**Crop-spraying drone, 10 litres**

**Who it is for**
- Growers and spray contractors with small, steep or wet fields that a tractor can't enter.
- We build it and dealers sell it. A dealer must be able to replace a damaged drive or arm with hand tools.

**What it is**
- A battery-powered multirotor drone that sprays liquid from its own tank.

**Targets**
- Payload: 10 kg of liquid in a 10 litre tank.
- Take-off mass: 25 kg at most, the limit for most of our customers' permits.
- Hover with a full tank: 3,700 W at most, for at least 8 minutes with a fifth of the charge left.
- Full thrust: at least twice the take-off weight, for gusts.
- Spray: at least 2.5 L/min, over a strip at least 3 m wide from 2 m above the crop. The spray circuit must hold 5 bar.
- Packed for a pick-up: within 1,100 x 1,000 mm and 650 mm high. One person packs and unpacks it without tools.
- Landing: three times its full weight, shared evenly by its feet.

**Must fit**
- Two flight packs that customers already own, 44.4 V together. Each is 22.2 V, 16 Ah, 88 x 56 x 195 mm and 2 kg, with an XT90 plug (90 A). They are changed in the field without tools.
- Standard spray tips with a 15 mm flange (ISO 8169).

**Environment**
- Pesticide and fertiliser, dust, sun, spray mist and a rinse after work.

**Volume and cost**
- 3,000 a year.
- Factory cost of US$1,400 at most, without packs, charger and handset.

---

**What has to leave the ground**

I start with mass. I allow 12.85 kg for the dry craft. Two packs add 4 kg and a full tank 10 kg, so it lifts off at 26.85 kg. That is already over 25 kg, and I see no way to save 2 kg at this price. I keep the 10 litre tank and 10 kg of lift, and mark a lower fill for customers bound by the limit.

26.85 kg is 263 N. Six rotors carry 44 N each, four would carry 66 N. For the same propeller, total hover power goes with one over the root of the number of rotors, so four need 22% more than six. With 23 inch propellers, the ideal power at 44 N is 44^1.5 / √(2 x 1.225 x 0.268) = 360 W a rotor. At 70% rotor efficiency that is about 515 W at the shaft, and with 86% for motor and controller 13.5 A from 44.4 V. Six drives, pump and electronics take 83 A, or 3,680 W. With every wire and hose, though, I expect 27.5 kg and about 3,800 W, which is over the 3,700 W limit. The propellers are therefore 25 inch: 3,800 x 23 / 25 = 3,500 W, or 79 A. Four such rotors would break the limit. Four 30 inch propellers would meet it, but then one stopped rotor drops the craft. With six, the opposite one can be throttled back while four carry 66 N each, though heading can't then be held independently. Eight would save power, but the tubes, motors and controllers of two more arms alone weigh 1 kg.

The rotors stand 703.5 mm from the centre and from each neighbour, which leaves 69 mm between propeller tips. Each motor has 180 rpm per volt, so 0.053 N m per amp. Hover needs 1.3 N m, or 25 A in the phases. Full thrust, about 100 N at 5,400 rpm, needs 2.9 N m, or 55 A. The motor is good for 60 A and its controller for 80 A. I design the arms for 118 N.

**Arms that fold by hand**

Arms that fold upward would put the motors about 855 mm above the ground, against a limit of 650 mm. Arms that fold downward would swing the side nozzles, 260 mm below the arms, into the skids. So they fold sideways, all the same way round by 115 degrees, and each lies outside the next one's hinge. The blades fold too.

The hinge pin stands 31.5 mm beside the tube's axis, which leaves the bore free for wires. At the hinge face the bending is 118 N x 0.38 m = 45 N m, too much to leave to an M5 pin. The split is therefore stepped: a tongue of the fixed half lies along the moving half, both carry part of one M42 x 3 thread, and a hand-turned sleeve closes round them. A conical spigot centres the joint. A latch would be quicker, but it would put the load on a small hook.

The tubes are carbon, 40 mm inboard of the hinge and 30 mm outboard, with 1.5 mm walls. Where the outer tube leaves the hinge it sees 118 x 0.31 = 37 N m on 912 mm³, or 40 MPa. Aluminium of the same size would do, but weighs 0.58 kg more over six arms, which is half a litre of spray. The tubes come cut and drilled.

18,000 of each hinge half a year, and the cost aim, settle their process: injection moulding in glass-filled nylon instead of machined aluminium. The body is moulded in the same nylon. Two bolt rows 42 mm apart hold each inner tube in it. The outer row takes 118 x 600 / 42 = 1,690 N, about 840 N a bolt, so the bolts pass right through the belly instead of pulling on inserts. Ribs join the six saddles into a ring, so that the arms' bending doesn't end in a flat floor.

Motor base, bell and blade hub are die-cast aluminium, machined where they fit. The base is finned, as the speed controller is bonded inside it. A turned post holds two 698 bearings. The rotor's lift passes from the bell to the shaft's head, to a clip under the lower bearing, and through the bearings to a lip on the post.

**Ten litres between the legs**

Liquid and packs belong near the centre, so the tank hangs between four splayed legs and the packs lie on edge on a tray in its roof. That leaves 28 mm under the ends of the belly's bolts, enough to lift a pack over the tray's 16 mm lip. Two straps hold them.

The tank is polyethylene, for the chemicals. Blow moulding would be faster, but its tool costs more, and a plain parison thins in corners as deep as these. At 3,000 a year I choose rotational moulding with a 3 mm wall. Its two mould halves can't draw off a thread, so the filler and drain necks are injection moulded and spin-welded on.

The legs are 20 x 1.5 mm aluminium tube at 19 degrees. Three times full weight is about 800 N, or 200 N a leg. Its sideways share of 65 N, 387 mm below the leg's socket, gives 25 N m on 375 mm³, or 67 MPa.

**Spray, hoses and wires**

A separate boom would need its own fold. I hang a nozzle under each side and rear motor instead, on a rod with a rubber joint that gives way to a crop. Four tips of 0.8 L/min at 3 bar give 3.2 L/min, and the bought pump delivers 5 L/min with a 5 bar relief valve. At 5 bar the most loaded hoses, 12 x 9 and 8 x 6 mm, see 0.5 x 3 / 1 = 1.5 MPa in their walls. The arm hoses hang loose past the hinges, with slack for the fold.

Power runs from two XT90 sockets on the rear legs to a distribution board in the body, and through the arms in AWG12. The six drive feeds have no fuses, as one that opened would stop a rotor in flight. A gasketed canopy closes the body.

Pump, flow sensor, motors' electrical parts, controllers, avionics, camera, fittings, packs, charger and handset are bought.

**Building and mending it**

Body, inner tubes and legs go together first. The dressed tank slides in from the front, then come skids, hinges and outer tubes. Each drive is built on the bench, and its loom is drawn through the arm with its plugs on. Avionics, canopy and propellers come last. To change a drive, the dealer undoes two clamp screws and one locating screw, pulls off the spray hose if there is one, unplugs the loom under the canopy and draws it out. A broken arm leaves with its hinge, as the tubes are bonded in, after four body bolts.

**Against the brief**

- Payload, 10 kg in 10 litres: the calculated lift covers it, to be tested. Capacity is estimated at 10.6 litres to the brim, to be checked by filling.
- 25 kg at take-off: missed with a full tank. With every wire and hose I expect 13.5 kg dry, so 27.5 kg full. The long mark on the tank is therefore at 7 litres: 24.5 kg with a liquid as light as water, to be confirmed on the scales. Denser fertiliser must be weighed in, 7 kg at most. Is that fill enough for the buyer where the limit applies? 10 litres would need a dry craft of 11 kg.
- Hover power: not shown yet, 3,500 W by calculation at the 27.5 kg that I expect. That is only 5% under the limit on estimated efficiencies, so the power is to be measured, and the fold tried with blades of this length.
- Hover time: at 27.5 kg, 16 Ah x 0.8 / 79 A = 9.7 minutes. To be tested.
- Thrust: 600 N against 270 N, 2.2 times. To be tested.
- Spray rate: met on the ratings of pump and tips, 3.2 L/min.
- Strip width: a 110 degree fan is 5.7 m wide at 2 m, but the nozzles are spaced 352, 704 and 352 mm, so evenness is to be tested.
- 5 bar: 1.5 MPa in the hose, against about 30 MPa at which polyurethane breaks when cool; sun-heated hoses and the joints are to be tested.
- Packed size: met, about 950 x 900 mm with the loose hoses tucked in, and 585 mm high over the satellite receiver.
- Packing without tools: met in layout. One person needs two rounds, first half-way and then home, as an open arm blocks its neighbour's fold.
- Landing: the leg sees 67 MPa, and the skid behind the rear leg 200 N x 0.147 m / 375 mm³ = 78 MPa, against a yield of about 240 MPa; the nylon sockets are to be tested.
- Packs: they fit and change without tools. The XT90 plugs carry 79 A in a full-tank hover, 88% of their rating, and 3,500 / 42 = 83 A at 3.5 V a cell, where 23 inch propellers would take 90 A. Gusts still take them above their rating, and full thrust draws 6 x 43 = 258 A for a moment. This is a weak spot, as an overheated plug can drop the craft. The flight controller has therefore still to be set to climb at 0.5 m/s at most: 270 N x 0.5 m/s is 135 W, or 225 W from the packs, and 3,725 / 42 = 89 A. That leaves 1.4 m/s straight up a 20 degree slope, so steep fields are sprayed along the slope. The current in hover and climb has to be measured, and the plugs' time at full thrust tested. As the sums already overload them, the buyer must be asked whether the packs can be given larger plugs; until that is answered, this stays open.
- Spray tips: met, 15 mm flange.
- Dealer repair: met in layout, with the wiring as the slow part.
- Chemicals, dust, sun and rinsing: to be tested.
- Cost: not costed, so parts and labour have to be priced against the US$1,400 before release. Moulded hinges and the rotationally moulded tank serve it.

Nothing senses a loose arm sleeve, so the pilot must check all six by hand. A missed one could let its arm fold in flight, so each needs a switch that blocks take-off until it is screwed home, at two more wires an arm. Until then safe unpacking is missed. Where the switch sits in the hinge, how it stays dry and how its wires reach the flight controller have still to be worked out. The nylon tongues under steady load need a long test.

**Not yet in the model that follows**

- Sleeve switches: they hold up its release.

design.py (build123d, millimetres) builds the pieces and their assembly, and ends with product, the parts list, where each made piece names the folder of its shop programs. Its other words: bodies: what moves as one, the first standing still; joins: how the copies of a body hold; joints: a tree, each at 0 in the pose drawn; stops: copies that meet at the end of a range; cables: drawn only; order: each copy with the way it comes from, and how far; show: about six seconds of the product at work; beside: lies by the product; slings: cloth or cord fast to two bodies; carries: the load of its use; yearly: how many are made in a year; spec: the ratings, loads, sizes and flows of such a product; drives: what moves each axis; tools: tool points with their payload; balances: it walks, flies, swims or balances; harnesses: wires and cables with their ends, holds and runs, cut to length. Part 1 of 4:

FILE: design.py
"""Six-rotor crop sprayer with folding arms and a 10 litre tank."""
import math
from functools import cache
from itertools import pairwise
from statistics import fmean

from build123d import *


X, Y, Z = Vector(1, 0, 0), Vector(0, 1, 0), Vector(0, 0, 1)
CUT, ASIDE = Mode.SUBTRACT, Mode.PRIVATE


def slope(degrees):
    return math.tan(math.radians(degrees))


def swung(x, y, degrees):
    c, s = math.cos(math.radians(degrees)), math.sin(math.radians(degrees))
    return x * c - y * s, x * s + y * c


def hole(at, along, d, depth, **more):
    """A hole that is drilled in a jig, reamed where it has ream, and tapped where it has tap and tap_depth."""
    return dict(at=list(at), along=list(along), d=d, depth=depth, **more)


# ---- Layout. Arms count anticlockwise from the right one; the nose is toward -y.
ARM_Z = 470
ROTOR_R = 703.5
ARM_NAMES = ["right", "rear right", "rear left", "left", "front left", "front right"]
ARM_ANGLES = [0, 60, 120, 180, 240, 300]
ARMS = range(len(ARM_NAMES))
HANDS = ["CCW", "CW"] * 3
ROTOR_POSE = [129, 91, 125, 85, 132, 111]
LAG_POSE = [-14, 0, 0, -3, 0, 0]  # each second blade
FOLD_POSE = [0, 0, 0, 0, 2, 0]
SLEEVE_POSE = [0, 0, 0, 0, 201, 0]
VALVE_POSE = [180, 120, 60, 180]  # the drip valves of the four spraying arms
UNION_POSE = [164, 129, 185, 198]  # the way that each nozzle's hose leaves its rod
TIE_POSE = [20, -20, -30, -50]  # where each arm's hose lies round its tubes, from underneath
DRAFT, SHUT_OFF = 1, 3  # the larger one where the halves of a mould shut on each other

# ---- Body and canopy, from the middle of the arms' plane
LOBE = (166, 34)
NOTCH = (135, 56)
BODY_WALL, BODY_DRAFT = 3, 1.5
BELLY_Z, RIM_Z, GROOVE_Z = -45, 32, 29.5
FLOOR_Z = BELLY_Z + BODY_WALL
GASKET_H = 2
CANOPY_Z, CANOPY_WALL = GROOVE_Z + 0.8 * GASKET_H, 2
CANOPY_SCREW_R, CANOPY_SEAT_Z, POST_CORE_Z = 156.5, 38, -2
CANOPY_SLOT, CANOPY_WELL_D, GATE_PAD = (4.8, 3.6), 7.2, (26, 3.4)  # the slots take up the two mouldings' shrinkage
CANOPY_SCREWS = [swung(CANOPY_SCREW_R, 0, a) for a in ARM_ANGLES]
STEP_X, SHOULDER_END, SHOULDER_SWEEP = 112, 28, 13  # the shoulders end behind in a swept step
# y, half width of the spine; heights of the spine, the shoulder inside and outside, the wing inside and outside
ROOF = [(-170, 52, 42, 38, 36, 35, 34), (-120, 55, 57, 51, 44, 41, 36), (-60, 57, 68, 61, 55, 49, 38),
        (10, 56, 72, 65, 57, 53, 39), (90, 48, 67, 57, 49, 47, 37), (170, 42, 51, 40, 36, 35, 34)]
CLAMP_X, CLAMP_L, CLAMP_GAP, CLAMP_FLANGE, CLAMP_LUG = 125, 52, 0.4, 4, 12
CLAMP_SPAN, CLAMP_Y, CLAMP_WASHER_T = 21, 27.5, 0.8
CLAMP_SCREWS = [(x, y) for x in (-CLAMP_SPAN, CLAMP_SPAN) for y in (-CLAMP_Y, CLAMP_Y)]  # bolts through the belly, 840 N each at most
RING_RIB_T, RING_RIB_XS, RIB_ROOT, RIB_CROSSING = 2.8, (CLAMP_X - CLAMP_SPAN, 136), 1, 1.2
RING_RIB_Y = swung(RING_RIB_XS[0], CLAMP_Y, 60)[1]
ARM_HOLE_D, SEAL_LIP = 43, 12  # the root seal's lip is squeezed by a fifth between tube and hole
BOARD_D, BOARD_T, BOARD_Z = 152, 2, -34
PILLARS, PILLAR_H = [(x, y) for x in (-22, 22) for y in (-30, 30)], 30
PLATE = (56, 78, 2)
PLATE_Z = BOARD_Z + BOARD_T + PILLAR_H
SOCKET_R, POWER_TURN, SIGNAL_TURN = 58, 40, 22  # each arm's sockets on the board
PUMP_OUTLET, MODULE_OUTLET, THROTTLE_SOCKET = (30, 60), (-30, 60), (0, -45)
THROTTLE_ORDER = [4, 3, 2, 1, 0, 5]  # the arms, pin by pin
MAIN_X, MAIN_PITCH = 66, 11  # main leads
MAIN_HOLE = 5.3  # for AWG6
LOOM_EXIT, PUCK_EXIT, AERIAL_EXIT = (0, 88), (80, -34), (70, -52)
GROMMETS = {  # the hole, which passes the plug; the bore, which grips the cable; the bores' places; the holes' places
    "Main grommet": (24, 7.2, (-MAIN_PITCH / 2, MAIN_PITCH / 2), [(MAIN_X, 0), (-MAIN_X, 0)]),
    "Loom grommet": (13, 5, (0,), [LOOM_EXIT]), "Lead grommet": (10, 3, (0,), [PUCK_EXIT]),
    "Aerial grommet": (6, 1.2, (0,), [(side * AERIAL_EXIT[0], AERIAL_EXIT[1]) for side in (1, -1)])}
NOSE_Y = -swung(*LOBE, 60)[1] + 2.5  # outside of the front wall at the camera's height
CAMERA_Z = 13
NOSE = Location((0, NOSE_Y, CAMERA_Z), (90 + BODY_DRAFT, 0, 0))
TAIL = Rot(0, 0, 180) * NOSE
BRACKET_T, BRACKET_SCREWS, CAMERA_SCREWS = 3, [(-26, -21), (26, -21)], [(-14, 0), (14, 0)]
LAMP_X = 33.5

# ---- Arms. The hinge's sizes run along the arm from its pin.
INNER_D, INNER_L, INNER_X = 40, 220, 96
OUTER_D, OUTER_L, OUTER_X = 30, 330, 8
TUBE_WALL, ARM_WALL = 1.2, 1.5  # of the light aluminium tubes, and of the carbon arms
BORE = {d: n * IN / 64 for d, n in ((30, 76), (20, 51))}  # inch drills for the tubes' sockets
BOND_PLAY = 0.5  # epoxy fills it in the hinge's sockets, and takes up the tubes' +-0.25
PIN_X, PIN_Y, PIN_HOLE, PIN_CORE = 318, 31.5, 5.03, 4.4
LUG_R, LUG_HALF, FORK_HALF, FORK_FLOOR = 8, 7, 12, 23.2
FOLD = 115
DISC_D, DISC_PACK_H, PIN_WASHER_T = 15, 6, 1.2  # as fitted the springs press the lug with 1800 N, for 3.8 N m of friction
ROOT_R, ROOT_START, FACE_X, SPLIT_Y, SPLIT_PLAY = 23, -58, 4, -6, 0.1
SPIGOT_R, SPIGOT_L, SPIGOT_TAPER, FACE_GAP = 16.2, 3, 20, 0.3  # the barrel seats on this cone, with the faces apart
SEAT_X = FACE_X - SPIGOT_L
ROOT_RIVETS, ARM_RIVET, ARM_FLAT = (-46, -22), 18, 18
RIVET_HOLE, RIVET_GRIP = 4.1, 4.6
BARREL_R, BARREL_END, LEAD_WAY_D = 16.4, 74, 27
LOCK_D, LOCK_PITCH, LOCK_TURNS = 42, 3, 6  # M42 x 3
LOCK_DEPTH, LOCK_FLOOR, LOCK_PLAY, LOCK_RELIEF = 1.5, 0.7, 0.25, 2.65  # a groove's depth and floor, the play a side, the sleeve's relief
LOCK_LEAD_IN = 0.4  # from the sleeve's rim to the middle of the first groove on top
LOCK_START, LOCK_END, CONE_END, CONE_R = 34, 46, 50, 19.25
SLEEVE_L = 52
TIE_X, HOSE_DROP = 236, 27.2
OUTER_TIE_X, OUTER_HOSE_DROP = 490, 19.3
MAST_X, MAST_D, MAST_L, MAST_Z = 220, 9.525, 72, 27

# ---- Drive, from where the rotor's axis meets the arm's
BASE_R, BASE_BOTTOM, DECK_Z, DECK_T, BASE_MOUTH = 38, -19, 13, 3, -97
TUBE_END = PIN_X + OUTER_X + OUTER_L - ROTOR_R
EAR_SCREWS, EAR_Z, EAR_HALF = (-89, -78), -21.5, 8
COVER_T, COVER_R, COVER_TURN, COVER_PITCH_R = 1.9, 37.5, 50, 31.5
COVER_TURNS = [COVER_TURN, 180 - COVER_TURN, 180 + COVER_TURN, -COVER_TURN]
COVER_SCREWS = [swung(COVER_PITCH_R, 0, a) for a in COVER_TURNS]
LENS_X, LENS_HALF, LENS_H, HOOD_X = 32, 18, 14, 44
DRAIN_HOLES, DRAIN_HOLE_D = [swung(33, 0, a) for a in (90, 180, 270)], 2.5  # in the cover
CLOCK_X, CLOCK_Z = -59.5, -21.5  # the screw that enters the tube and sets the rotor upright
POST_SCREWS = [swung(12.5, 0, a) for a in (45, 135, 225, 315)]  # PCD 25
POST_D, POST_FLANGE_D, POST_STEP, POST_H, POST_LIP_D = 32, 36, 7, 24, 16.5
SHAFT_D, BEARING_D, BEARING_W, SPACER_L = 8, 19, 6, 10  # bearing 698
SEAT_L = 2 * BEARING_W + SPACER_L
JOURNAL_D, SEAT_D, BELL_SEAT_D = SHAFT_D + 0.004, BEARING_D - 0.004, SHAFT_D + 0.02  # k5, K7, and p6 in a reamed hole
INNER_SPACER = (11, SHAFT_D + 0.1)  # outside and bore
SHIM_T = 0.5  # picked at assembly to leave 0.1 of end float
LOOM_D, BUSH_L, BASE_WAY_D, BASE_BUSH_X = 9.8, 10, 20, -45  # the rubber bushes at both ends of an arm; without them an XT60 passes
STATOR_D, STATOR_H, MOTOR_D = 62, 15, 69.4
RING_Z, BELL_Z, BELL_TOP = 16, 41, 46
BELL_SPIGOT_D, BELL_PAD_R, BELL_PAD_Z = 66.3, 13.5, BELL_Z - 2.5
VANES, OUTLET_W, OUTLET_H = 10, 12, 2  # the fan under the bell and its outlets in the rim
SHAFT_HEAD_D, SHAFT_HEAD_H, CLIP_D, CLIP_GROOVE, SHAFT_TAIL = 10, 2, 7, 1, 2.5  # DIN 6799 size 7
PHASE_Y, PHASE_HOLE, PHASE_BUNDLE, PHASE_BUSH_L = 25.5, 14, 10, 6
HUB_SCREWS, HUB_T, HUB_PLATE_T, HUB_BLOCK = [(x, y) for x in (-4.3, 4.3) for y in (-8.5, 8.5)], 8, 2.66, 8
HUB_DOWELS, DOWEL_D, DOWEL_L = [(-9.5, 0), (9.5, 0)], 3, 8  # they carry the torque
HUB_OUTLINE = [(32, -8.5), (32, 8.5), (6, 14.5), (-6, 14.5), (-32, 8.5), (-32, -8.5), (-6, -14.5), (6, -14.5)]
HUB_CORNER = 6
HUB_POCKET, HUB_POCKET_H = [(13, -9.5), (17, -8.5), (17, 8.5), (13, 9.5)], 5  # cores the casting from below
PIVOT_R, BLADE_ROOT_T, BLADE_EYE_R, WASHER_T, BUSH_D, BUSH_BORE = 22, 10, 13, 0.8, 8, 5.1
WAVE_GAP = 0.7  # the wave spring is 1.5 high when free and 0.3 when flat
HUB_GAP = WAVE_GAP + BLADE_ROOT_T + 2 * WASHER_T
BLADE_FOLD, BLADE_PARK = 92, 80
# 25 inch blade: distance from the pivot, leading edge, trailing edge, thickness, pitch angle. Both edges run straight from 75 to the tip.
BLADE = [(5, 11, -11, 5.4, 0), (12, 11, -11, 5.4, 1), (22, 17, -17, 5, 10), (34, 17.5, -25, 5, 16), (50, 18, -31, 5.2, 20),
         (75, 18, -29.5, 4.8, 19), (119, 16, -25, 4, 15), (163, 14, -20.5, 3.3, 12), (251, 10, -11.5, 2.2, 8.5), (295, 8, -7, 1.6, 7.5)]
AEROFOIL = [(0, 0), (0.08, 0.5), (0.18, 0.85), (0.35, 1), (0.7, 0.64), (1, 0)]  # shares of the chord and of the thickness
BLADE_LAND, BLADE_STEP, BLADE_TIP_R = 1, 5, 9
BLADE_EYE_T, BLADE_COLLAR_R = 5.6, 8.6  # the collar keeps the hole's sides below 25 MPa in hover and 56 at full thrust
# The pointed boss that leads from the eye onto the blade: distance from the pivot, half width, height over the chord, pitch angle
BLADE_BOSS = [(7, 9, 2.5, 0), (14.5, 9.5, 4.2, 3), (22, 9.5, 5.2, 10), (34, 6, 5.5, 16), (48, 1.5, 4.2, 19)]

# ---- Drop rods, from the underside of the motor's cover. A rubber sleeve joins mount and rod, and lets the rod give way to a crop or the ground.
MOUNT_T, MOUNT_BOSS, MOUNT_SHOULDER, MOUNT_L = 3.5, 8, 10, 26
MOUNT_CORE = [(0, 0), (8.2, 0), (8, -4.5), (5.4, -8), (5, -MOUNT_L), (0, -MOUNT_L)]
DAMPER_D, DAMPER_BORE, DAMPER_L = 22.5, 15.5, 42
EAR_CLAMP_W, EAR_CLAMP_T, EAR_CLAMP_BITE, EAR_CLAMP_DROPS = 7, 0.6, 0.3, (18, 45)
ROD_D, ROD_L, ROD_FOOT = 15.875, 153, 190
# From the rod's foot: the nozzle's hose runs up inside, bends out through a slot, and carries the union on its free end.
SLOT_W, SLOT_L, SLOT_Z = 7, 17, 125.5
FEED_D, FEED_BORE, FEED_RISE, FEED_BEND_R, FEED_BEND, FEED_FREE = 6, 4, 99, 55, 67, 9
FEED_END = Pos(FEED_BEND_R, 0, FEED_RISE) * Rot(0, FEED_BEND, 0) * Pos(-FEED_BEND_R, 0, FEED_FREE)
FITTING_D, UNION_L, PUSH_IN, COLLET_BITE = 14, 36, 14, 0.1  # push-in fittings for 8 and 6 mm hose
NOZZLE_THREAD, NOZZLE_END, TIP_SEAL_T = 18, -36, 1.5  # M18 x 1.5
NOZZLE_SOCKET, NOZZLE_EAR, NOZZLE_EAR_HALF = 17, (-15, 0, 12), 3.5  # a screw draws the nozzle's slit socket onto the rod

# ---- Landing gear. A leg's sizes run down its axis from the belly.
LEG_D, LEG_L, LEG_TOP, LEG_X, LEG_Y, SPLAY = 20, 408, -10, 112, 60, 19
SOCKET_OUT, LEG_MOUNT_L, LEG_BOLT = 13.5, 46, 18
SKID_L, SKID_Y, FOAM_D, FOAM_L = 500, 22, 32, 85
LEG_WALL, FOAM_WALL = 1.5, (FOAM_D - LEG_D) / 2 + 0.2
LEG_REACH = (ARM_Z + BELLY_Z - FOAM_D / 2) / math.cos(math.radians(SPLAY))
TEE_FLOOR, TEE_H, TEE_HALF = LEG_REACH + LEG_TOP - LEG_L, 46, 23
TEE_BOLT = 16
LEG_SCREWS = [(-8, -19), (-8, 19), (-24, 0)]
LEG_INSERTS = [(side * (LEG_X + u), y + v) for side in (1, -1) for y in (-LEG_Y, LEG_Y) for u, v in LEG_SCREWS]
CLIP_W, CLIP_WALL, CLIP_SLIT, EAR_T = 10, 2.5, 2, 3.5
HOLDER_DOWN, HOLDER_REACH, XT90 = 68, 36, (21, 10)
LEG_CLIP_DOWN, LEG_CLIP_REACH = 88, 31
AERIAL_DOWN, AERIAL_TOP, AERIAL_L, AERIAL_LEAN = 300, 14, 100, 45  # the dipoles lean away from the front legs, under the tank

# ---- Tank, from the floor. Its skin runs over rings, from the sump to the deck. Each gives the corners of the right side: three at the nose,
# the valley beside the spout, two at the shoulder, two at the waist between the legs, and two at the tail. Every corner and edge is blended.
TANK_WALL, DENT_ROUND = 3, 5
TANK_RINGS = [
    [(6, -122, 162), (16, -120, 162), (23, -116, 162), (29, -110, 162), (33, -103, 162), (35, -95, 162), (35, -86, 162), (34, -76, 162), (26, -66, 162), (12, -63, 162)],
    [(14, -144, 162), (36, -142, 162), (48, -139, 162), (58, -134, 162), (68, -126, 162), (74, -110, 162), (74, -86, 162), (73, -68, 162), (62, -56, 162), (40, -54, 162)],
    [(15, -186, 186), (40, -181, 186), (56, -174, 186), (68, -167, 186), (96, -152, 187), (104, -124, 188), (102, -80, 190), (100, -48, 197), (84, -38, 204), (52, -36, 205)],
    [(17, -230, 215), (45, -221, 214), (62, -208, 213), (76, -198, 212), (120, -172, 210), (135, -134, 208), (128, -76, 205), (126, 80, 205), (120, 126, 206), (88, 154, 206)],
    [(20, -275, 257), (52, -264, 256), (71, -246, 255), (83, -227, 254), (146, -189, 250), (164, -140, 248), (153, -84, 246), (153, 84, 241), (152, 134, 240), (116, 180, 238)],
    [(20, -284, 275), (53, -270, 276), (72, -249, 276), (82, -226, 277), (145, -189, 278), (162, -140, 278), (151, -84, 274), (151, 84, 271), (150, 134, 270), (116, 180, 270)],
    [(19, -281, 286), (51, -266, 289), (69, -241, 293), (75, -206, 299), (78, -152, 310), (130, -141, 310), (134, -84, 310), (134, 84, 310), (132, 136, 310), (108, 173, 310)],
    [(12, -240, 293), (28, -232, 294), (38, -216, 297), (47, -188, 302), (56, -146, 310), (90, -122, 310), (98, -76, 310), (98, 76, 310), (96, 116, 310), (76, 144, 310)],
    [(3, -124, 312), (8, -123, 312), (13, -121, 312), (18, -118, 312), (23, -112, 312), (28, -100, 312), (30, -70, 312), (30, 50, 312), (28, 76, 312), (18, 90, 312)],
]
LEVELS, FILL_LITRES = {6: 257.5, 7: 265.5, 8: 274, 9: 282.5}, 7  # litres and their heights; the fill for 25 kg at take-off
NECK_LEAN = 10
NECK = Location((0, -208, 324), (NECK_LEAN, 0, 0))
NECK_D, NECK_H, CAP_D, CAP_SKIRT = 98, 25, 115, 18
NECK_L, NECK_WALL, NECK_FLANGE, PILOT_STEP = 22.5, 4, 6, 2.5  # a pilot centres each neck in its hole
FILLER_D, CAP_T, CAP_WALL, SEAL_T = 78, 2.5, 5.8, 3
CAP_ROOF = 0.7 * SEAL_T  # 100 N squeeze the sponge gasket so far, on the neck outside the strainer's flange
VENT_L, VENT_SHOULDER_D = 8, 15
CAP_TOP = CAP_ROOF + CAP_T + 1.5
# Both necks carry two turns of a trapezoidal thread, which overlaps the cap's by 2.3
NECK_PITCH, RIDGE_TURNS, RIDGE_Z, RIDGE_H, RIDGE_CREST, FLANK = 5, 2, -15.5, 3, 1.3, 15
THREAD_PLAY, GROOVE_FLOOR, RELIEF_Z = 0.7, 1.6, -5.5  # the play a side lets a wet, gritty cap run
RUN_OUT = 1.8  # a chamfer blunts both ends of a cap's thread
THREAD_TURN, GROOVE_LIFT = 90, 0.3  # the thread starts on the parting; the gasket lifts the cap onto the lower flanks
TETHER_Y, TETHER_T = -67, 1.5
DRAIN, DRAIN_D = Location((0, -88, 138)), 34
DRAIN_NECK = DRAIN * Rot(180, 0, 0)
FILLER_SEAL, DRAIN_SEAL = ((d + 2 * (RIDGE_H + THREAD_PLAY) + 0.3, d - 10) for d in (NECK_D, DRAIN_D))
DECK_TOP, WELL_Z, TRAY_Z, SHEET_T, SHEET_CORNER = 308.5, 297, 300, 1.9, 8
TRAY_HALF, TRAY_FRONT, TRAY_BACK = 84, -126, 68
LIP_H, LIP_BEND_R = 16, 2  # the packs lie between the well's front wall and this lip
TRAY_SCREWS = [(x, y) for x in (-64, 64) for y in (-106, 50)]
TRAY_HOLE, TRAY_WASHER_T = 6.2, 1.6  # wide holes under DIN 7349 washers take up the tank's +-1 %
STRAP_YS, STRAP_X, STRAP_W, STRAP_T = (-62, 18), 72, 20, 2
SPARE_INSERTS = [(-46, -146), (46, -146)]
TANK_SEAT_X, TANK_SEAT_Z, TAB_T = 136, 250, 4.5
BRACKET_DOWN = (ARM_Z + BELLY_Z - TANK_SEAT_Z) / math.cos(math.radians(SPLAY))
TAB_REACH = LEG_X + (ARM_Z + BELLY_Z - TANK_SEAT_Z) * slope(SPLAY) - TANK_SEAT_X
PUMP_SEAT_Z, PUMP_SCREWS = 196, [(x, y) for x in (-40, 40) for y in (-10, 60)]
PUMP_DROP, PUMP_PORT, PUMP_FOOT = 33, (48, 12), 4
PUMP_OUTLINE = [(-49, -18), (49, -18), (49, 85), (32, 180), (-56, 180), (-84, 142), (-84, 126), (-49, 85)]
PUMP_WINDOW = (-36, 10, 76, 164)
SENSOR_AT, REDUCER_AT, LINE_DROP, LINE_FOOT, CLINCH_HOLE = (22, 148), (-62, 148), 20, 3, 4.2
SENSOR_SCREWS, REDUCER_SCREWS = [(0, -23), (0, 23)], [(-13, -16), (13, 16)]  # in their feet, reached from below
LINE_SCREWS = [(at[0] + x, at[1] + y) for at, screws in ((SENSOR_AT, SENSOR_SCREWS), (REDUCER_AT, REDUCER_SCREWS)) for x, y in screws]
INSERT_L = {3: 6, 4: 8}
PLUG_D, PLUG_L, PLUG_TAPER = {4: 10, 6: 12}, 12, 3  # the tank's spin-weld inserts, by their thread
PLUG_BRASS_D, PLUG_THREAD = {4: 6.3, 6: 8.3}, 10

# ---- Holes that are drilled after moulding, casting or sawing
LEVEL = Rot(0, SPLAY, 0)  # the horizontal, as a leg sees it


def point(place, x=0, y=0, z=0):
    return [round(v, 4) for v in (place * Pos(x, y, z)).position]


def heading(place, way):
    return [round(v, 6) for v in (place * Pos(way)).position - place.position]


# The arm holes are drilled, as the shop's moulds have no slanted slides
BODY_HOLES = ([hole((*swung(LOBE[0], 0, a), 0), (*swung(-1, 0, a), 0), ARM_HOLE_D, 18) for a in ARM_ANGLES]
              + [hole(point(wall), heading(wall, -Z), GROMMETS["Lead grommet"][0], 4) for wall in (NOSE, TAIL)]
              + [hole(point(NOSE, x, y), heading(NOSE, -Z), 3.4, 4) for x, y in BRACKET_SCREWS])
INNER_HOLES = ([hole((PIN_X + x - INNER_X, INNER_D / 2, 0), -Y, RIVET_HOLE, INNER_D) for x in ROOT_RIVETS]
               + [hole((CLAMP_X - INNER_X, 0, INNER_D / 2), -Z, 5.2, 3)])
OUTER_HOLES = [hole((ARM_RIVET - OUTER_X, 0, OUTER_D / 2), -Z, RIVET_HOLE, OUTER_D), hole((OUTER_L + CLOCK_X - TUBE_END, 0, -OUTER_D / 2), Z, 4.1, 3)]
ROOT_HOLES = ([hole((ROOT_START, 0, 0), X, INNER_D + BOND_PLAY, INNER_X + INNER_L - PIN_X - ROOT_START)]
              + [hole((x, side * ROOT_R, 0), Y * -side, RIVET_HOLE, 5) for x in ROOT_RIVETS for side in (-1, 1)]
              + [hole((0, PIN_Y, FORK_HALF), -Z, 4.8, 2 * FORK_HALF + 2, ream=PIN_HOLE)])
BARREL_HOLES = [hole((BARREL_END, 0, 0), -X, OUTER_D + BOND_PLAY, BARREL_END - OUTER_X), hole((0, PIN_Y, LUG_HALF), -Z, 4.8, 2 * LUG_HALF + 2, ream=PIN_HOLE)]
BASE_HOLES = ([hole((BASE_MOUTH, 0, 0), X, BORE[OUTER_D], TUBE_END - BASE_MOUTH)]
              + [hole((x, EAR_HALF, EAR_Z), -Y, 3.4, EAR_HALF) for x in EAR_SCREWS]
              + [hole((x, -EAR_HALF, EAR_Z), Y, 2.5, EAR_HALF + 1, tap=3, tap_depth=EAR_HALF) for x in EAR_SCREWS]
              + [hole((x, y, BASE_BOTTOM), Z, 2.5, 10, tap=3, tap_depth=8) for x, y in COVER_SCREWS]
              + [hole((CLOCK_X, 0, CLOCK_Z), Z, 3.3, 10, tap=4, tap_depth=8.5)])
POST_HOLES = [hole((x, y, 0), Z, 2.5, 9, tap=3, tap_depth=6.5) for x, y in POST_SCREWS]
BELL_HOLES = ([hole((x, y, BELL_TOP), -Z, 2.5, 10, tap=3, tap_depth=9) for x, y in HUB_SCREWS]
              + [hole((x, y, BELL_TOP), -Z, DOWEL_D - 0.2, DOWEL_L / 2 + 0.6, ream=DOWEL_D) for x, y in HUB_DOWELS])
HUB_HOLES = ([hole((x, 0, HUB_T), -Z, 4.2, HUB_T + 3.5, tap=5, tap_depth=HUB_T + 1.8) for x in (-PIVOT_R, PIVOT_R)]
             + [hole((x, y, 0), Z, DOWEL_D + 0.1, DOWEL_L / 2 + 0.6) for x, y in HUB_DOWELS])
NOZZLE_CAP_HOLES = [hole((0, 0, 9), -Z, NOZZLE_THREAD - 1.5, 10.55, tap=NOZZLE_THREAD, pitch=1.5, tap_depth=8.2)]
FILLER_CAP_HOLES = [hole((0, 0, CAP_TOP), -Z, 10.5, VENT_L + 6, tap=12, pitch=1.5, tap_depth=VENT_L + 3)]
DRAIN_CAP_HOLES = [hole((0, 0, 10), -Z, 12.5, 14, tap=14, pitch=1.5, tap_depth=11.5)]
LEG_HOLES = [hole((LEG_D / 2, 0, -z), -X, 4.2, LEG_D) for z in (LEG_BOLT, LEG_L - LEG_BOLT)]
SKID_HOLES = [hole((LEG_D / 2, side * (LEG_Y + TEE_BOLT), 0), -X, 4.2, LEG_D) for side in (-1, 1)]
LEG_MOUNT_HOLES = ([hole((0, 0, -LEG_MOUNT_L), Z, BORE[LEG_D], LEG_MOUNT_L + LEG_TOP), hole((15, 0, LEG_TOP - LEG_BOLT), -X, 4.2, 30)]
                   + [hole(point(LEVEL, x, y), heading(LEVEL, -Z), 4.5, TAB_T) for x, y in LEG_SCREWS])
TEE_HOLES = [hole((0, 0, TEE_H), -Z, BORE[LEG_D], TEE_H - TEE_FLOOR), hole((0, TEE_HALF, 0), -Y, BORE[LEG_D], 2 * TEE_HALF)]
NECKS = [(NECK, NECK_D), (DRAIN_NECK, DRAIN_D)]
TANK_HOLES = [hole(point(neck, z=-NECK_L), heading(neck, -Z), d - 2 * PILOT_STEP, 8) for neck, d in NECKS]
BRACKET_EAR = (18, -17)
BRACKET_HOLES = [hole((0, 0, -26), Z, LEG_D, 32), hole(point(LEVEL, -TAB_REACH), heading(LEVEL, -Z), 6.6, TAB_T),
                 hole((BRACKET_EAR[0], 7, BRACKET_EAR[1]), -Y, 4.5, 14)]


def clip_holes(d, ear_x, reach=0, plug=None):
    """A clip's round seats, and its screw's hole."""
    out, seats = CLIP_SLIT / 2 + EAR_T, [(0, d)] + ([(reach, FITTING_D)] if reach and not plug else [])
    return [hole((x, 0, CLIP_W), -Z, across, CLIP_W + 1) for x, across in seats] + [hole((ear_x, out, CLIP_W / 2), -Y, 3.2, 2 * out)]


HOLDER_EAR, LEG_CLIP_EAR, FOOT_EAR = 17.5, 17.5, 28
LEG_HOSE_CLIP = (LEG_D, LEG_CLIP_EAR, LEG_CLIP_REACH)
PLUG_HOLDER, MAST_FOOT = (LEG_D, HOLDER_EAR, HOLDER_REACH, XT90), (INNER_D, FOOT_EAR)
FOOT_HOLES = clip_holes(*MAST_FOOT) + [hole((0, MAST_Z + 16, CLIP_W / 2), -Y, 9.6, 16)]


# ---- Features

def turned(profile, at=(0, 0, 0), along=Z, mode=Mode.ADD):
    """Revolves (radius, height) corners about an axis."""
    frame = Plane(tuple(at), z_dir=tuple(along))
    with BuildSketch(Plane(frame.origin, x_dir=frame.x_dir, z_dir=-frame.y_dir)) as section:
        Polygon(*profile, align=None)
    return revolve(section.sketch, Axis(frame.origin, frame.z_dir), mode=mode)


def peg(d, start, end, at=(0, 0, 0), along=Z, draft=0, mode=Mode.ADD):
    """A round of diameter d at start, which narrows toward end by the draft."""
    return turned([(0, start), (d / 2, start), (d / 2 - abs(end - start) * slope(draft), end), (0, end)], at, along, mode)


def inset(corners, by):
    """An anticlockwise outline, moved inward."""
    moved = []
    for a, b, c in zip(corners[-1:] + corners[:-1], corners, corners[1:] + corners[:1]):
        n, m = (Z.cross(Vector(q) - Vector(p)).normalized() for p, q in ((a, b), (b, c)))
        moved.append(tuple(Vector(b) + (n + m) * (by / (1 + n.dot(m))))[:2])
    return moved


def outline(corners, radius=0, plane=Plane.XY):
    with BuildSketch(plane) as sketch:
        Polygon(*corners, align=None)
        if radius:
            fillet(sketch.vertices(), radius)
    return sketch.sketch


def box(x0, x1, y0, y1):
    return [(x0, y0), (x1, y0), (x1, y1), (x0, y1)]


def hexagon(across):
    return [swung(across / math.sqrt(3), 0, a) for a in range(0, 360, 60)]


def stack(corners, levels, radius=0, plane=Plane.XY, mode=Mode.ADD):
    """Lofts an outline through (height, inset) levels."""
    return loft([outline(inset(corners, by), radius, plane.offset(z)) for z, by in levels], ruled=True, mode=mode)


def pad(corners, start, end, radius=0, draft=0, plane=Plane.XY, mode=Mode.ADD):
    """Extrudes an outline from start to end, narrowing by the draft."""
    if draft:
        return stack(corners, [(start, 0), (end, abs(end - start) * slope(draft))], radius, plane, mode)
    return extrude(outline(corners, radius, plane.offset(start)), end - start, dir=plane.z_dir, mode=mode)


def parted(corners, half, radius=0, mode=Mode.ADD):
    """Extrudes an outline to both sides of the parting, with draft."""
    return stack(corners, [(-half, half * slope(DRAFT)), (0, 0), (half, half * slope(DRAFT))], radius, mode=mode)


def pegs(d, start, end, spots, draft=0, mode=Mode.ADD):
    """Like rounds along z, at several places."""
    one = peg(d, start, end, draft=draft, mode=ASIDE)
    add([Pos(x, y) * one for x, y in spots], mode=mode)


def roots(part, z):
    """The edges where ribs and bosses stand on the flat faces at a height."""
    return [edge for face in part.faces().filter_by(Plane.XY).filter_by_position(Axis.Z, z - 0.01, z + 0.01)
            for wire in face.inner_wires() for edge in wire.edges()]


def drill(holes):
    tools = []
    for h in holes:
        r, depth = h.get("ream", h["d"]) / 2, h["depth"]
        mouth = [(h["tap"] / 2, -0.5), (h["tap"] / 2, h["tap_depth"]), (r, h["tap_depth"])] if "tap" in h else [(r, -0.5)]
        tools.append(turned([(0, -0.5), *mouth, (r, depth), (0, depth + r / slope(59))], h["at"], h["along"], ASIDE))
    if tools:
        add(tools, mode=CUT)


def socket_core(h, way=0, beyond=0, mode=CUT):
    """The drafted core, with its lead-in, of a socket that is drilled to size; a passage of diameter way goes on beyond it."""
    r, depth = h["d"] / 2, h["depth"]
    floor = r - 0.15 - depth * slope(0.6)
    cone = depth + (floor - way / 2) / slope(59)
    passage = [(way / 2 - beyond * slope(DRAFT), depth + beyond), (0, depth + beyond)] if way else []
    return turned([(0, 0), (r + 0.6, 0), (r - 0.15, 0.75), (floor, depth), (way / 2, cone), *passage], h["at"], h["along"], mode)


def legs():
    """Side, station and frame of each leg: z runs up the leg and x outward."""
    return [(side, y, Pos(side * LEG_X, y, ARM_Z + BELLY_Z) * Rot(0, 0, 90 - 90 * side) * Rot(0, -SPLAY, 0))
            for side in (1, -1) for y in (-LEG_Y, LEG_Y)]


# ---- Body

def body_plan():
    """Six lobes, with a notch between them except at nose and tail."""
    half = [(NOTCH[0], -NOTCH[1]), (LOBE[0], -LOBE[1]), LOBE, NOTCH]
    return [swung(x, y, a) for a in ARM_ANGLES for x, y in half[a % 180 == 120:4 - (a % 180 == 60)]]


def wall_inset(z):
    return 2.5 + (CAMERA_Z - z) * slope(BODY_DRAFT)


def body_room():
    levels = [(FLOOR_Z, wall_inset(FLOOR_Z) + 1.5), (FLOOR_Z + 1.5, wall_inset(FLOOR_Z + 1.5)), (RIM_Z + 10, wall_inset(RIM_Z + 10))]
    return stack(body_plan(), [(z, by + BODY_WALL) for z, by in levels], 5, mode=CUT)


def arm_saddle():
    """Ribs that cradle an inner tube, and the clamp's bosses"""
    with BuildPart() as saddle:
        for x, half in ((-CLAMP_SPAN, 1.7), (0, 1.1), (CLAMP_SPAN, 1.1)):
            pad(box(CLAMP_X + x - half, CLAMP_X + x + half, -CLAMP_Y, CLAMP_Y), -CLAMP_GAP, FLOOR_Z - 1, draft=-0.6)
        peg(INNER_D, INNER_X, LOBE[0], along=X, mode=CUT)
        for y in (-CLAMP_Y, CLAMP_Y):
            pad(box(CLAMP_X - CLAMP_SPAN, LOBE[0] - 5.2, y - 1.1, y + 1.1), -CLAMP_GAP, FLOOR_Z - 0.5, draft=-0.6)
        pegs(10, -CLAMP_GAP, FLOOR_Z - 1, [(CLAMP_X + x, y) for x, y in CLAMP_SCREWS], -0.6)
    return saddle.part


def canopy_post():
    with BuildPart() as post:
        pad(box(CANOPY_SCREW_R - 4.3, LOBE[0] - 4.6, -4.2, 4.2), CANOPY_SEAT_Z, RIM_Z - 1, 2, -0.6)
        pad(box(CANOPY_SCREW_R - 4.3, LOBE[0] - 4.9, -4.5, 4.5), RIM_Z - 0.5, FLOOR_Z + 1, 1, -0.55)
        pad(box(CANOPY_SCREW_R - 5, LOBE[0] - 6, -5.2, 5.2), FLOOR_Z + 2, FLOOR_Z - 1, 1, -DRAFT)
        pegs(4, CANOPY_SEAT_Z, CANOPY_SEAT_Z - 7, CANOPY_SCREWS[:1], mode=CUT)
        pegs(3.8, CANOPY_SEAT_Z - 7, 0, CANOPY_SCREWS[:1], 0.55, CUT)
    return post.part


def ring_rib(x):
    """A rib from one saddle to the next. Together they close a ring that takes the arms' bending"""
    r, y = swung(x, CLAMP_Y, -30)
    with BuildPart() as rib:
        pad(box(r - RING_RIB_T / 2, r + RING_RIB_T / 2, y, -y), -CLAMP_GAP, FLOOR_Z - 0.7, draft=-0.55)
    return rib.part


def body_ribs():
    """The saddles, the ring and the bosses, rounded where they meet each other and the floor"""
    with BuildPart() as ribs:
        with PolarLocations(0, len(ARM_ANGLES)):
            add(arm_saddle())
        inner, outer = (ring_rib(x) for x in RING_RIB_XS)
        add([Rot(0, 0, a + 30) * inner for a in ARM_ANGLES] + [Rot(0, 0, a + 30) * outer for a in ARM_ANGLES if a % 180 != 60])
        upright = ribs.edges().filter_by(lambda edge: abs((edge @ 1 - edge @ 0).Z) > -FLOOR_Z - 2)
        fillet(upright.filter_by(lambda edge: math.hypot(edge.center().X, edge.center().Y) < LOBE[0] - 8), RIB_CROSSING)
        pegs(8, BOARD_Z, FLOOR_Z - 1, PILLARS, -DRAFT)
        pegs(11.5, FLOOR_Z - 1, BELLY_Z + 13, LEG_INSERTS, DRAFT)
        peg(2 * LOBE[0] + 20, FLOOR_Z, FLOOR_Z - 1.5)
        fillet(ribs.edges(Select.NEW).filter_by_position(Axis.Z, FLOOR_Z - 0.1, FLOOR_Z + 0.1), RIB_ROOT)
        stack(body_plan(), [(z, wall_inset(z) + 2) for z in (FLOOR_Z - 0.4, 0)], 5, mode=Mode.INTERSECT)
    return ribs.part


@cache
def make_body(blank=False):
    with BuildPart() as groove:
        stack(body_plan(), [(GROOVE_Z, -0.4), (RIM_Z + 1, -0.5)], 5)
        stack(body_plan(), [(GROOVE_Z, 2.5), (RIM_Z + 1, 2.6)], 5, mode=CUT)
    with BuildPart() as body:
        stack(body_plan(), [(BELLY_Z, wall_inset(BELLY_Z) + 3), (FLOOR_Z, wall_inset(FLOOR_Z)), (RIM_Z - 5.5, wall_inset(RIM_Z - 5.5)),
                            (RIM_Z - 4.5, -1.8), (RIM_Z, -2)], 5)
        body_room()
        add(groove.part, mode=CUT)
        with PolarLocations(0, len(ARM_ANGLES)):
            add(canopy_post())
        add(body_ribs())
        bolt_way = turned([(0, BELLY_Z), (2.25, BELLY_Z), (2.25, FLOOR_Z), (2.7, 0), (0, 0)], mode=ASIDE)
        post_core = peg(4.6, BELLY_Z, POST_CORE_Z, draft=0.55, mode=ASIDE)  # the root seals' lips shut these holes
        cores = ((bolt_way, [swung(CLAMP_X + x, y, a) for a in ARM_ANGLES for x, y in CLAMP_SCREWS]), (post_core, CANOPY_SCREWS),
                 (peg(5, BELLY_Z, BELLY_Z + 10, mode=ASIDE), LEG_INSERTS), (peg(4, BOARD_Z, BOARD_Z - 8.5, mode=ASIDE), PILLARS),
                 *((peg(d, BELLY_Z, FLOOR_Z, mode=ASIDE), spots) for d, *_, spots in GROMMETS.values()))
        add([Pos(x, y) * core for core, spots in cores for x, y in spots], mode=CUT)
        drill([] if blank else BODY_HOLES)
    return body.part


def canopy_form(wall):
    """The canopy's outside, or with a wall the room under it."""
    sections, shoulder_sections = [], []
    for y, half, spine, high, low, wing, tip in ROOF:
        right = [(half - wall / 2, spine - 1.5 - wall), (half + 5 - wall / 2, high - 2.5 - wall), (STEP_X + 8, wing - wall), (175, tip - wall), (175, 0)]
        with BuildSketch(Plane.XZ.offset(-y)) as section:
            with BuildLine():
                edge = Polyline(*right, *[(-x, z) for x, z in reversed(right)])
                ThreePointArc(edge @ 1, (0, spine - wall), edge @ 0)
            make_face()
        sections.append(section.sketch)
        shoulder_sections.append(outline([(30, 10), (STEP_X + 7 - wall / 2, 10), (STEP_X + 7 - wall / 2, low - 6.5 - wall),
                                          (STEP_X - wall / 2, low + 0.5 - wall), (half - 4, high + 0.5 - wall)], plane=Plane.XZ.offset(-y)))
    with BuildPart() as shoulder:
        loft(shoulder_sections)
        back = Plane((0, SHOULDER_END, ROOF[3][4]), z_dir=(*swung(0, 1, -SHOULDER_SWEEP), 1))
        split(bisect_by=back.offset(-wall), keep=Keep.BOTTOM)
        split(bisect_by=Plane.XZ.offset(LOBE[0]), keep=Keep.BOTTOM)
    with BuildPart() as form:
        loft(sections)
        add(shoulder.part)
        mirror(shoulder.part, Plane.YZ)
        stack(body_plan(), [(CANOPY_Z, wall), (CANOPY_Z + 45, wall + 8)], 5, mode=Mode.INTERSECT)
    return form.part


@cache
def make_canopy():
    seat = CANOPY_SEAT_Z + CANOPY_WALL
    with BuildPart() as room:
        add(canopy_form(CANOPY_WALL))
        skirt = room.faces().filter_by(lambda face: 0 < face.normal_at().Z < 0.25).edges()
        spine_and_wings = room.faces().filter_by(lambda face: face.normal_at().Z > 0.9 and face.center().Y > -30)
        fillet([edge for edge in spine_and_wings.edges() if edge in skirt], CANOPY_WALL / 2)
        add([pad([swung(x, y, a) for x, y in box(CANOPY_SCREW_R - 5, LOBE[0] + 5, -5, 5)], CANOPY_SEAT_Z, 60, 4.5, -2, mode=ASIDE)
             for a in ARM_ANGLES], mode=CUT)
        fillet(room.edges(Select.NEW), 0.9)
    with BuildPart() as canopy:
        add(canopy_form(0))
        add(room.part, mode=CUT)
        pegs(CANOPY_WELL_D, seat, 60, CANOPY_SCREWS, -2, CUT)
        with BuildSketch(Plane.XY.offset(seat)), PolarLocations(CANOPY_SCREW_R, len(ARM_ANGLES)):
            SlotOverall(*CANOPY_SLOT)
        extrude(amount=-CANOPY_WALL, mode=CUT)
        # A pad at the tail takes the gate, clear of the gasket and the body's rim
        (wide, high), tail = GATE_PAD, max(y for _, y in body_plan())
        pad(box(-wide / 2, wide / 2, tail - 1.5, tail), CANOPY_Z, CANOPY_Z + high, draft=DRAFT)
    return canopy.part


@cache
def make_canopy_gasket():
    with BuildPart() as gasket:
        pad(body_plan(), 0, GASKET_H, 5)
        pad(inset(body_plan(), CANOPY_WALL), 0, GASKET_H, 5, mode=CUT)
    return gasket.part


@cache
def make_arm_clamp():
    r = INNER_D / 2
    with BuildPart() as clamp:
        peg(INNER_D + 7, -CLAMP_L, CLAMP_L, along=X)
        pad(box(-CLAMP_L, CLAMP_L, -40, 40), 0, CLAMP_FLANGE)
        for x in (-CLAMP_SPAN, CLAMP_SPAN):  # a hoop from each bolt to its mate
            turned([(0, x - 2.5), (r + 5.6, x - 2.1), (r + 5.6, x + 2.1), (0, x + 2.5)], along=X)
            pad(box(x - 2.5, x + 2.5, -CLAMP_Y, CLAMP_Y), 0, CLAMP_LUG, draft=DRAFT)
        pegs(9.6, 0, CLAMP_LUG, CLAMP_SCREWS, DRAFT)
        levels = [(CLAMP_L / 2 - z * slope(SHUT_OFF), 33 - z * slope(DRAFT), z) for z in (0, 30)]
        loft([outline(box(-x, x, -y, y), 4, Plane.XY.offset(z)) for x, y, z in levels], ruled=True, mode=Mode.INTERSECT)
        peg(INNER_D, -CLAMP_L, CLAMP_L, along=X, mode=CUT)
        peg(5, r + 1, r - 2.5, draft=3)  # locates the tube
        pegs(4.5, 0, CLAMP_LUG, CLAMP_SCREWS, -0.6, CUT)
    return clamp.part


@cache
def make_root_seal():
    r, lip = 0.98 * INNER_D / 2, ARM_HOLE_D / 2
    with BuildPart() as seal:
        turned([(r + 0.4, -SEAL_LIP), (lip - 0.5, -SEAL_LIP), (lip, 1 - SEAL_LIP), (lip, 0), (26, 0), (26, 13), (25, 16), (23, 17.5),
                (r, 17.5), (r, 1 - SEAL_LIP)])
    return seal.part


@cache
def make_board():
    with BuildPart() as board:
        peg(BOARD_D, 0, BOARD_T)
        with Locations(PILLARS):
            Hole(1.6)
        with GridLocations(2 * MAIN_X, MAIN_PITCH, 2, 2):
            Hole(MAIN_HOLE / 2)
    return board.part


@cache
def make_controller_plate():
    w, l, t = PLATE
    with BuildPart() as plate:
        pad(box(-w / 2, w / 2, -l / 2, l / 2), 0, t, 6)
        with Locations(PILLARS):
            Hole(1.7)
    return plate.part


@cache
def make_camera_bracket():
    with BuildPart() as bracket:
        pad([(-32, -27), (32, -27), (44, -10), (44, 11), (-44, 11), (-44, -10)], 0, BRACKET_T, 4, 3)
        Hole(7)
        with Locations(BRACKET_SCREWS):
            Hole(1.6)
        for x, y in CAMERA_SCREWS:
            turned([(0, 0), (3.4, 0), (3.4, 0.1), (1.7, 2), (1.7, BRACKET_T), (0, BRACKET_T)], (x, y, 0), mode=CUT)
    return bracket.part


# ---- Arms

def tube(d, start, end, along, holes=(), wall=TUBE_WALL):
    with BuildPart() as length:
        turned(box(d / 2 - wall, d / 2, start, end), along=along)
        drill(holes)
    return length.part


@cache
def make_inner_tube():  # stock carbon tube, like the outer one; the tube's maker cuts and drills it with diamond tools
    return tube(INNER_D, 0, INNER_L, X, INNER_HOLES, ARM_WALL)


@cache
def make_outer_tube():
    return tube(OUTER_D, 0, OUTER_L, X, OUTER_HOLES, ARM_WALL)


def lock_groove(floor, mouth, first, last):
    """A groove of the lock thread about z, from the radius of its floor to that of its mouth, between two angles."""
    with BuildLine() as path:
        Helix(LOCK_PITCH, LOCK_PITCH * (last - first) / 360, LOCK_D / 2)
    narrow, wide = LOCK_FLOOR / 2, LOCK_FLOOR / 2 + abs(mouth - floor) * slope(30)
    section = outline([(mouth, -wide), (mouth, wide), (floor, narrow), (floor, -narrow)], plane=Plane.XZ)
    return Pos(0, 0, LOCK_LEAD_IN + LOCK_PITCH * first / 360) * Rot(0, 0, first) * sweep(section, path.wire(), is_frenet=True, mode=ASIDE)


def hinge_thread(bare_turns, first, last):
    """A hinge half's share of the moulded thread, between two angles from the top. One helix serves both halves."""
    groove = Rot(0, 90, 180) * lock_groove(LOCK_D / 2 - LOCK_DEPTH, LOCK_D / 2 + 0.2, first, last)
    add([Pos(x, 0, 0) * groove for x in range(LOCK_START - bare_turns * LOCK_PITCH, LOCK_END + 1, LOCK_PITCH)], mode=CUT)


def barrel_room(play):
    """What the moving half takes of the stepped split."""
    with BuildPart() as room:
        peg(2 * (BARREL_R + play), FACE_X, BARREL_END + 20, along=X, draft=-0.6)
        pad([(FACE_X, SPLIT_Y - play), (BARREL_END + 20, SPLIT_Y - play - 1), (BARREL_END + 20, ROOT_R), (FACE_X, ROOT_R)], -25, 25)
    return room.part


def spigot_r(x):
    return SPIGOT_R + (x - FACE_X) * slope(SPIGOT_TAPER)


def spigot(start, end, mode=Mode.ADD):
    """The cone that centres the barrel in the root. The sleeve, closing the split, swings it home."""
    return turned([(0, start), (spigot_r(start), start), (spigot_r(end), end), (0, end)], along=X, mode=mode)


@cache
def make_hinge_root(blank=False):
    with BuildPart() as root:
        turned([(0, ROOT_START), (ROOT_R - 0.8, ROOT_START), (ROOT_R, ROOT_START + 0.8), (ROOT_R, FACE_X - 3),
                (LOCK_D / 2, FACE_X + 1.5), (LOCK_D / 2, LOCK_END), (CONE_R, CONE_END), (0, CONE_END)], along=X)
        add(barrel_room(SPLIT_PLAY), mode=CUT)
        hinge_thread(4, 0, 180)
        parted([(-17, 5), (FACE_X - 0.5, 5), (FACE_X - 0.5, PIN_Y), (-5, PIN_Y + 5), (-17, FORK_FLOOR - 1)], FORK_HALF)
        for end in (-FORK_HALF, FORK_HALF):
            peg(2 * LUG_R, 0, end, (0, PIN_Y, 0), draft=DRAFT)
        pad(box(-20, 20, FORK_FLOOR, 50), -LUG_HALF - 0.1, LUG_HALF + 0.1, mode=CUT)
        peg(PIN_CORE, -FORK_HALF, FORK_HALF, (0, PIN_Y, 0), mode=CUT)
        parted([(-15, -10), (-12, -35), (2, -35), (3.6, -10)], FORK_HALF, 3)  # lug for a parking clip, which this craft goes without
        for end in (-FORK_HALF, FORK_HALF):
            pad(box(-9.5, -1.5, -31.5, -23), end, math.copysign(1.5, end), 1.5, 2, mode=CUT)
            pegs(3, 1.4 * end, end / 2, [(0.3, 20.8)], DRAFT, CUT)
            pegs(3, 1.4 * end, end / 12, [(0.3, -21)], DRAFT, CUT)
        socket_core(ROOT_HOLES[0], 2 * spigot_r(SEAT_X), 4)
        spigot(SEAT_X, FACE_X, CUT)
        if not blank:
            drill(ROOT_HOLES)
    return root.part


def barrel_core():
    """The outer tube's socket, fluted where the thread thickens its wall"""
    with BuildPart() as core:
        socket_core(BARREL_HOLES[0], LEAD_WAY_D, OUTER_X + 1, Mode.ADD)
        flute = pad(box(12, 16.5, -1.7, 1.7), BARREL_END + 1, OUTER_X + 1, 0.5, 0.6, Plane.YZ, ASIDE)
        add([Rot(angle, 0, 0) * flute for angle in range(-90, 91, 20)])
    return core.part

@cache
def make_hinge_barrel(blank=False):
    face = FACE_X + FACE_GAP
    heel = [swung(x, y, -FOLD) for x, y in ((-1, 6), (-8.5, -1), (-8.5, FORK_FLOOR - PIN_Y), (0, -7.5))]  # meets the fork's floor when folded
    with BuildPart() as barrel:
        turned([(0, face), (CONE_R, face), (CONE_R, 15.2), (LOCK_D / 2, 17.5), (LOCK_D / 2, LOCK_END), (CONE_R, CONE_END),
                (18.85, CONE_END + 0.5), (18.85, BARREL_END - 1), (18, BARREL_END), (0, BARREL_END)], along=X)
        add(barrel_room(0), mode=Mode.INTERSECT)
        spigot(SEAT_X, face)
        parted([(face + 0.2, 14), (15, 14), (15, 21), (5, PIN_Y + 5), (0, PIN_Y), (face + 0.2, PIN_Y - 4)], LUG_HALF)
        parted([(x, y + PIN_Y) for x, y in heel], LUG_HALF)
        for side in (-1, 1):
            peg(2 * LUG_R, 0, side * LUG_HALF, (0, PIN_Y, 0), draft=DRAFT)
            peg(9.6, side * ARM_FLAT, side * 22, (ARM_RIVET, 0, 0), draft=-12, mode=CUT)
            pad([(6.5, 19), (12.8, 19), (12.8, 20.5), (7.9, 28.3), (6.5, 28.3)], side * 12, side * 1.5, 0.5, DRAFT, mode=CUT)
            peg(2, side * LUG_HALF, side * 1.5, (-1.6, PIN_Y + 7, 0), draft=DRAFT, mode=CUT)
        add(barrel_core(), mode=CUT)
        for at, d in (((0, PIN_Y), PIN_CORE), ((ARM_RIVET, 0), RIVET_HOLE)):
            with Locations(at):
                Hole(d / 2)
        if not blank:
            drill(BARREL_HOLES)
        hinge_thread(5, 156, 384)
    return barrel.part


@cache
def make_lock_sleeve(blank=False):  # its thread is cut, as the shop's moulds have no unscrewing cores
    r, thread, cone = LOCK_D / 2, LOCK_END - LOCK_START, CONE_END - LOCK_START
    bore, floor, relief = r - LOCK_DEPTH + LOCK_PLAY, r + LOCK_PLAY - 0.1, thread - LOCK_RELIEF
    bored = [(r + 0.8, 0), (bore, 1.5), (bore, relief - 1), (floor + 0.1, relief), (floor + 0.1, thread), (r, thread)]
    mouth = [(CONE_R + 0.16, 0)] if blank else bored
    with BuildPart() as rib:
        stack(box(22, 25.4, -2.4, 2.4), [(0, 0), (36, 0.5), (39, 1.5)])
    with BuildPart() as sleeve:
        turned([(0, 0), (24.4, 0), (23.6, 39), (21.4, 42.5), (21, SLEEVE_L - 1), (20, SLEEVE_L), (0, SLEEVE_L)])
        turned([(0, 0), (25.6, 0), (25.5, 4), (24, 5.5), (0, 5.5)])
        turned([(0, 0), *mouth, (CONE_R, cone), (CONE_R - 0.25, 41), (18, 43), (17.8, 48.5), (OUTER_D / 2 + 0.3, 49),
                (OUTER_D / 2 + 0.2, SLEEVE_L), (0, SLEEVE_L)], mode=CUT)
        if not blank:
            groove = lock_groove(floor, bore - 0.2, 0, 360)
            for z in range(-LOCK_PITCH, thread, LOCK_PITCH):
                add(Pos(0, 0, z) * groove, mode=CUT)
        with PolarLocations(0, 16):
            add(rib.part)
    return sleeve.part


def clip_room(d, ear_x, reach=0, plug=None):
    """A clip's slit, and its seats as they are cored."""
    with BuildPart() as room:
        peg(d - 0.4, CLIP_W, 0, draft=-0.55)
        pad(box(0, (reach + 15 if reach else ear_x + 6), -CLIP_SLIT / 2, CLIP_SLIT / 2), CLIP_W, 0, draft=-SHUT_OFF)
        if plug:
            pad(box(reach - plug[0] / 2, reach + plug[0] / 2, -plug[1] / 2, plug[1] / 2), CLIP_W, 0, draft=-0.55)
        elif reach:
            peg(FITTING_D - 0.4, CLIP_W, 0, (reach, 0, 0), draft=-0.55)
    return room.part


def clip(d, ear_x, reach=0, plug=None, parting=0):
    """A slit collar for a tube. Its ears end in jaws for a fitting or a plug at reach; one screw between the two seats draws both shut."""
    half = CLIP_SLIT / 2 + EAR_T
    for end in {0, CLIP_W} - {parting}:
        peg(d + 2 * CLIP_WALL + 0.4, parting, end, draft=DRAFT)
        pad(box(0, reach or ear_x + 4.5, -half, half), parting, end, 1, 0.6)
    if plug:
        pad(inset(box(reach - plug[0] / 2, reach + plug[0] / 2, -plug[1] / 2, plug[1] / 2), -CLIP_WALL - 0.3), 0, CLIP_W, 2, DRAFT)
    elif reach:
        peg(FITTING_D + 2 * CLIP_WALL, 0, CLIP_W, (reach, 0, 0), draft=DRAFT)
    add(clip_room(d, ear_x, reach, plug), mode=CUT)


@cache
def make_leg_hose_clip(blank=False):  # on the front legs it holds an aerial
    with BuildPart() as part:
        clip(*LEG_HOSE_CLIP)
        drill([] if blank else clip_holes(*LEG_HOSE_CLIP))
    return part.part


@cache
def make_plug_holder(blank=False):
    with BuildPart() as part:
        clip(*PLUG_HOLDER)
        drill([] if blank else clip_holes(*PLUG_HOLDER))
    return part.part


@cache
def make_mast_foot(blank=False):
    with BuildPart() as foot:
        clip(*MAST_FOOT, parting=CLIP_W / 2)
        turned([(0, 21), (4.5, 21), (7.5, 25), (7.2, MAST_Z + 16), (0, MAST_Z + 16)], (0, 0, CLIP_W / 2), Y)
        socket_core(FOOT_HOLES[-1])
        drill([] if blank else FOOT_HOLES)
    return foot.part


@cache
def make_mast():
    return tube(MAST_D, 0, MAST_L, Z)


# ---- Drives

def base_room():
    under = DECK_Z - DECK_T
    with BuildPart() as room:
        turned([(0, BASE_BOTTOM), (35.3, BASE_BOTTOM), (34.3, under - 1.5), (33, under), (0, under)])
        for turn in COVER_TURNS:
            pad([swung(x, y, turn) for x, y in box(COVER_PITCH_R - 4, BASE_R + 4, -4, 4)], BASE_BOTTOM, DECK_Z, 3.5, -1.5, mode=CUT)
    return room.part


def hood_room():
    return pad(box(26, HOOD_X - 2.5, 0.5 - LENS_HALF, LENS_HALF - 0.5), BASE_BOTTOM + LENS_H - 1, DECK_Z - DECK_T - 2, 1.5, 3, mode=ASIDE)


def lens_section(play):
    half = LENS_HALF - play
    return [(-half, play), (half, play), (half - 0.5, LENS_H - play), (0.5 - half, LENS_H - play)]
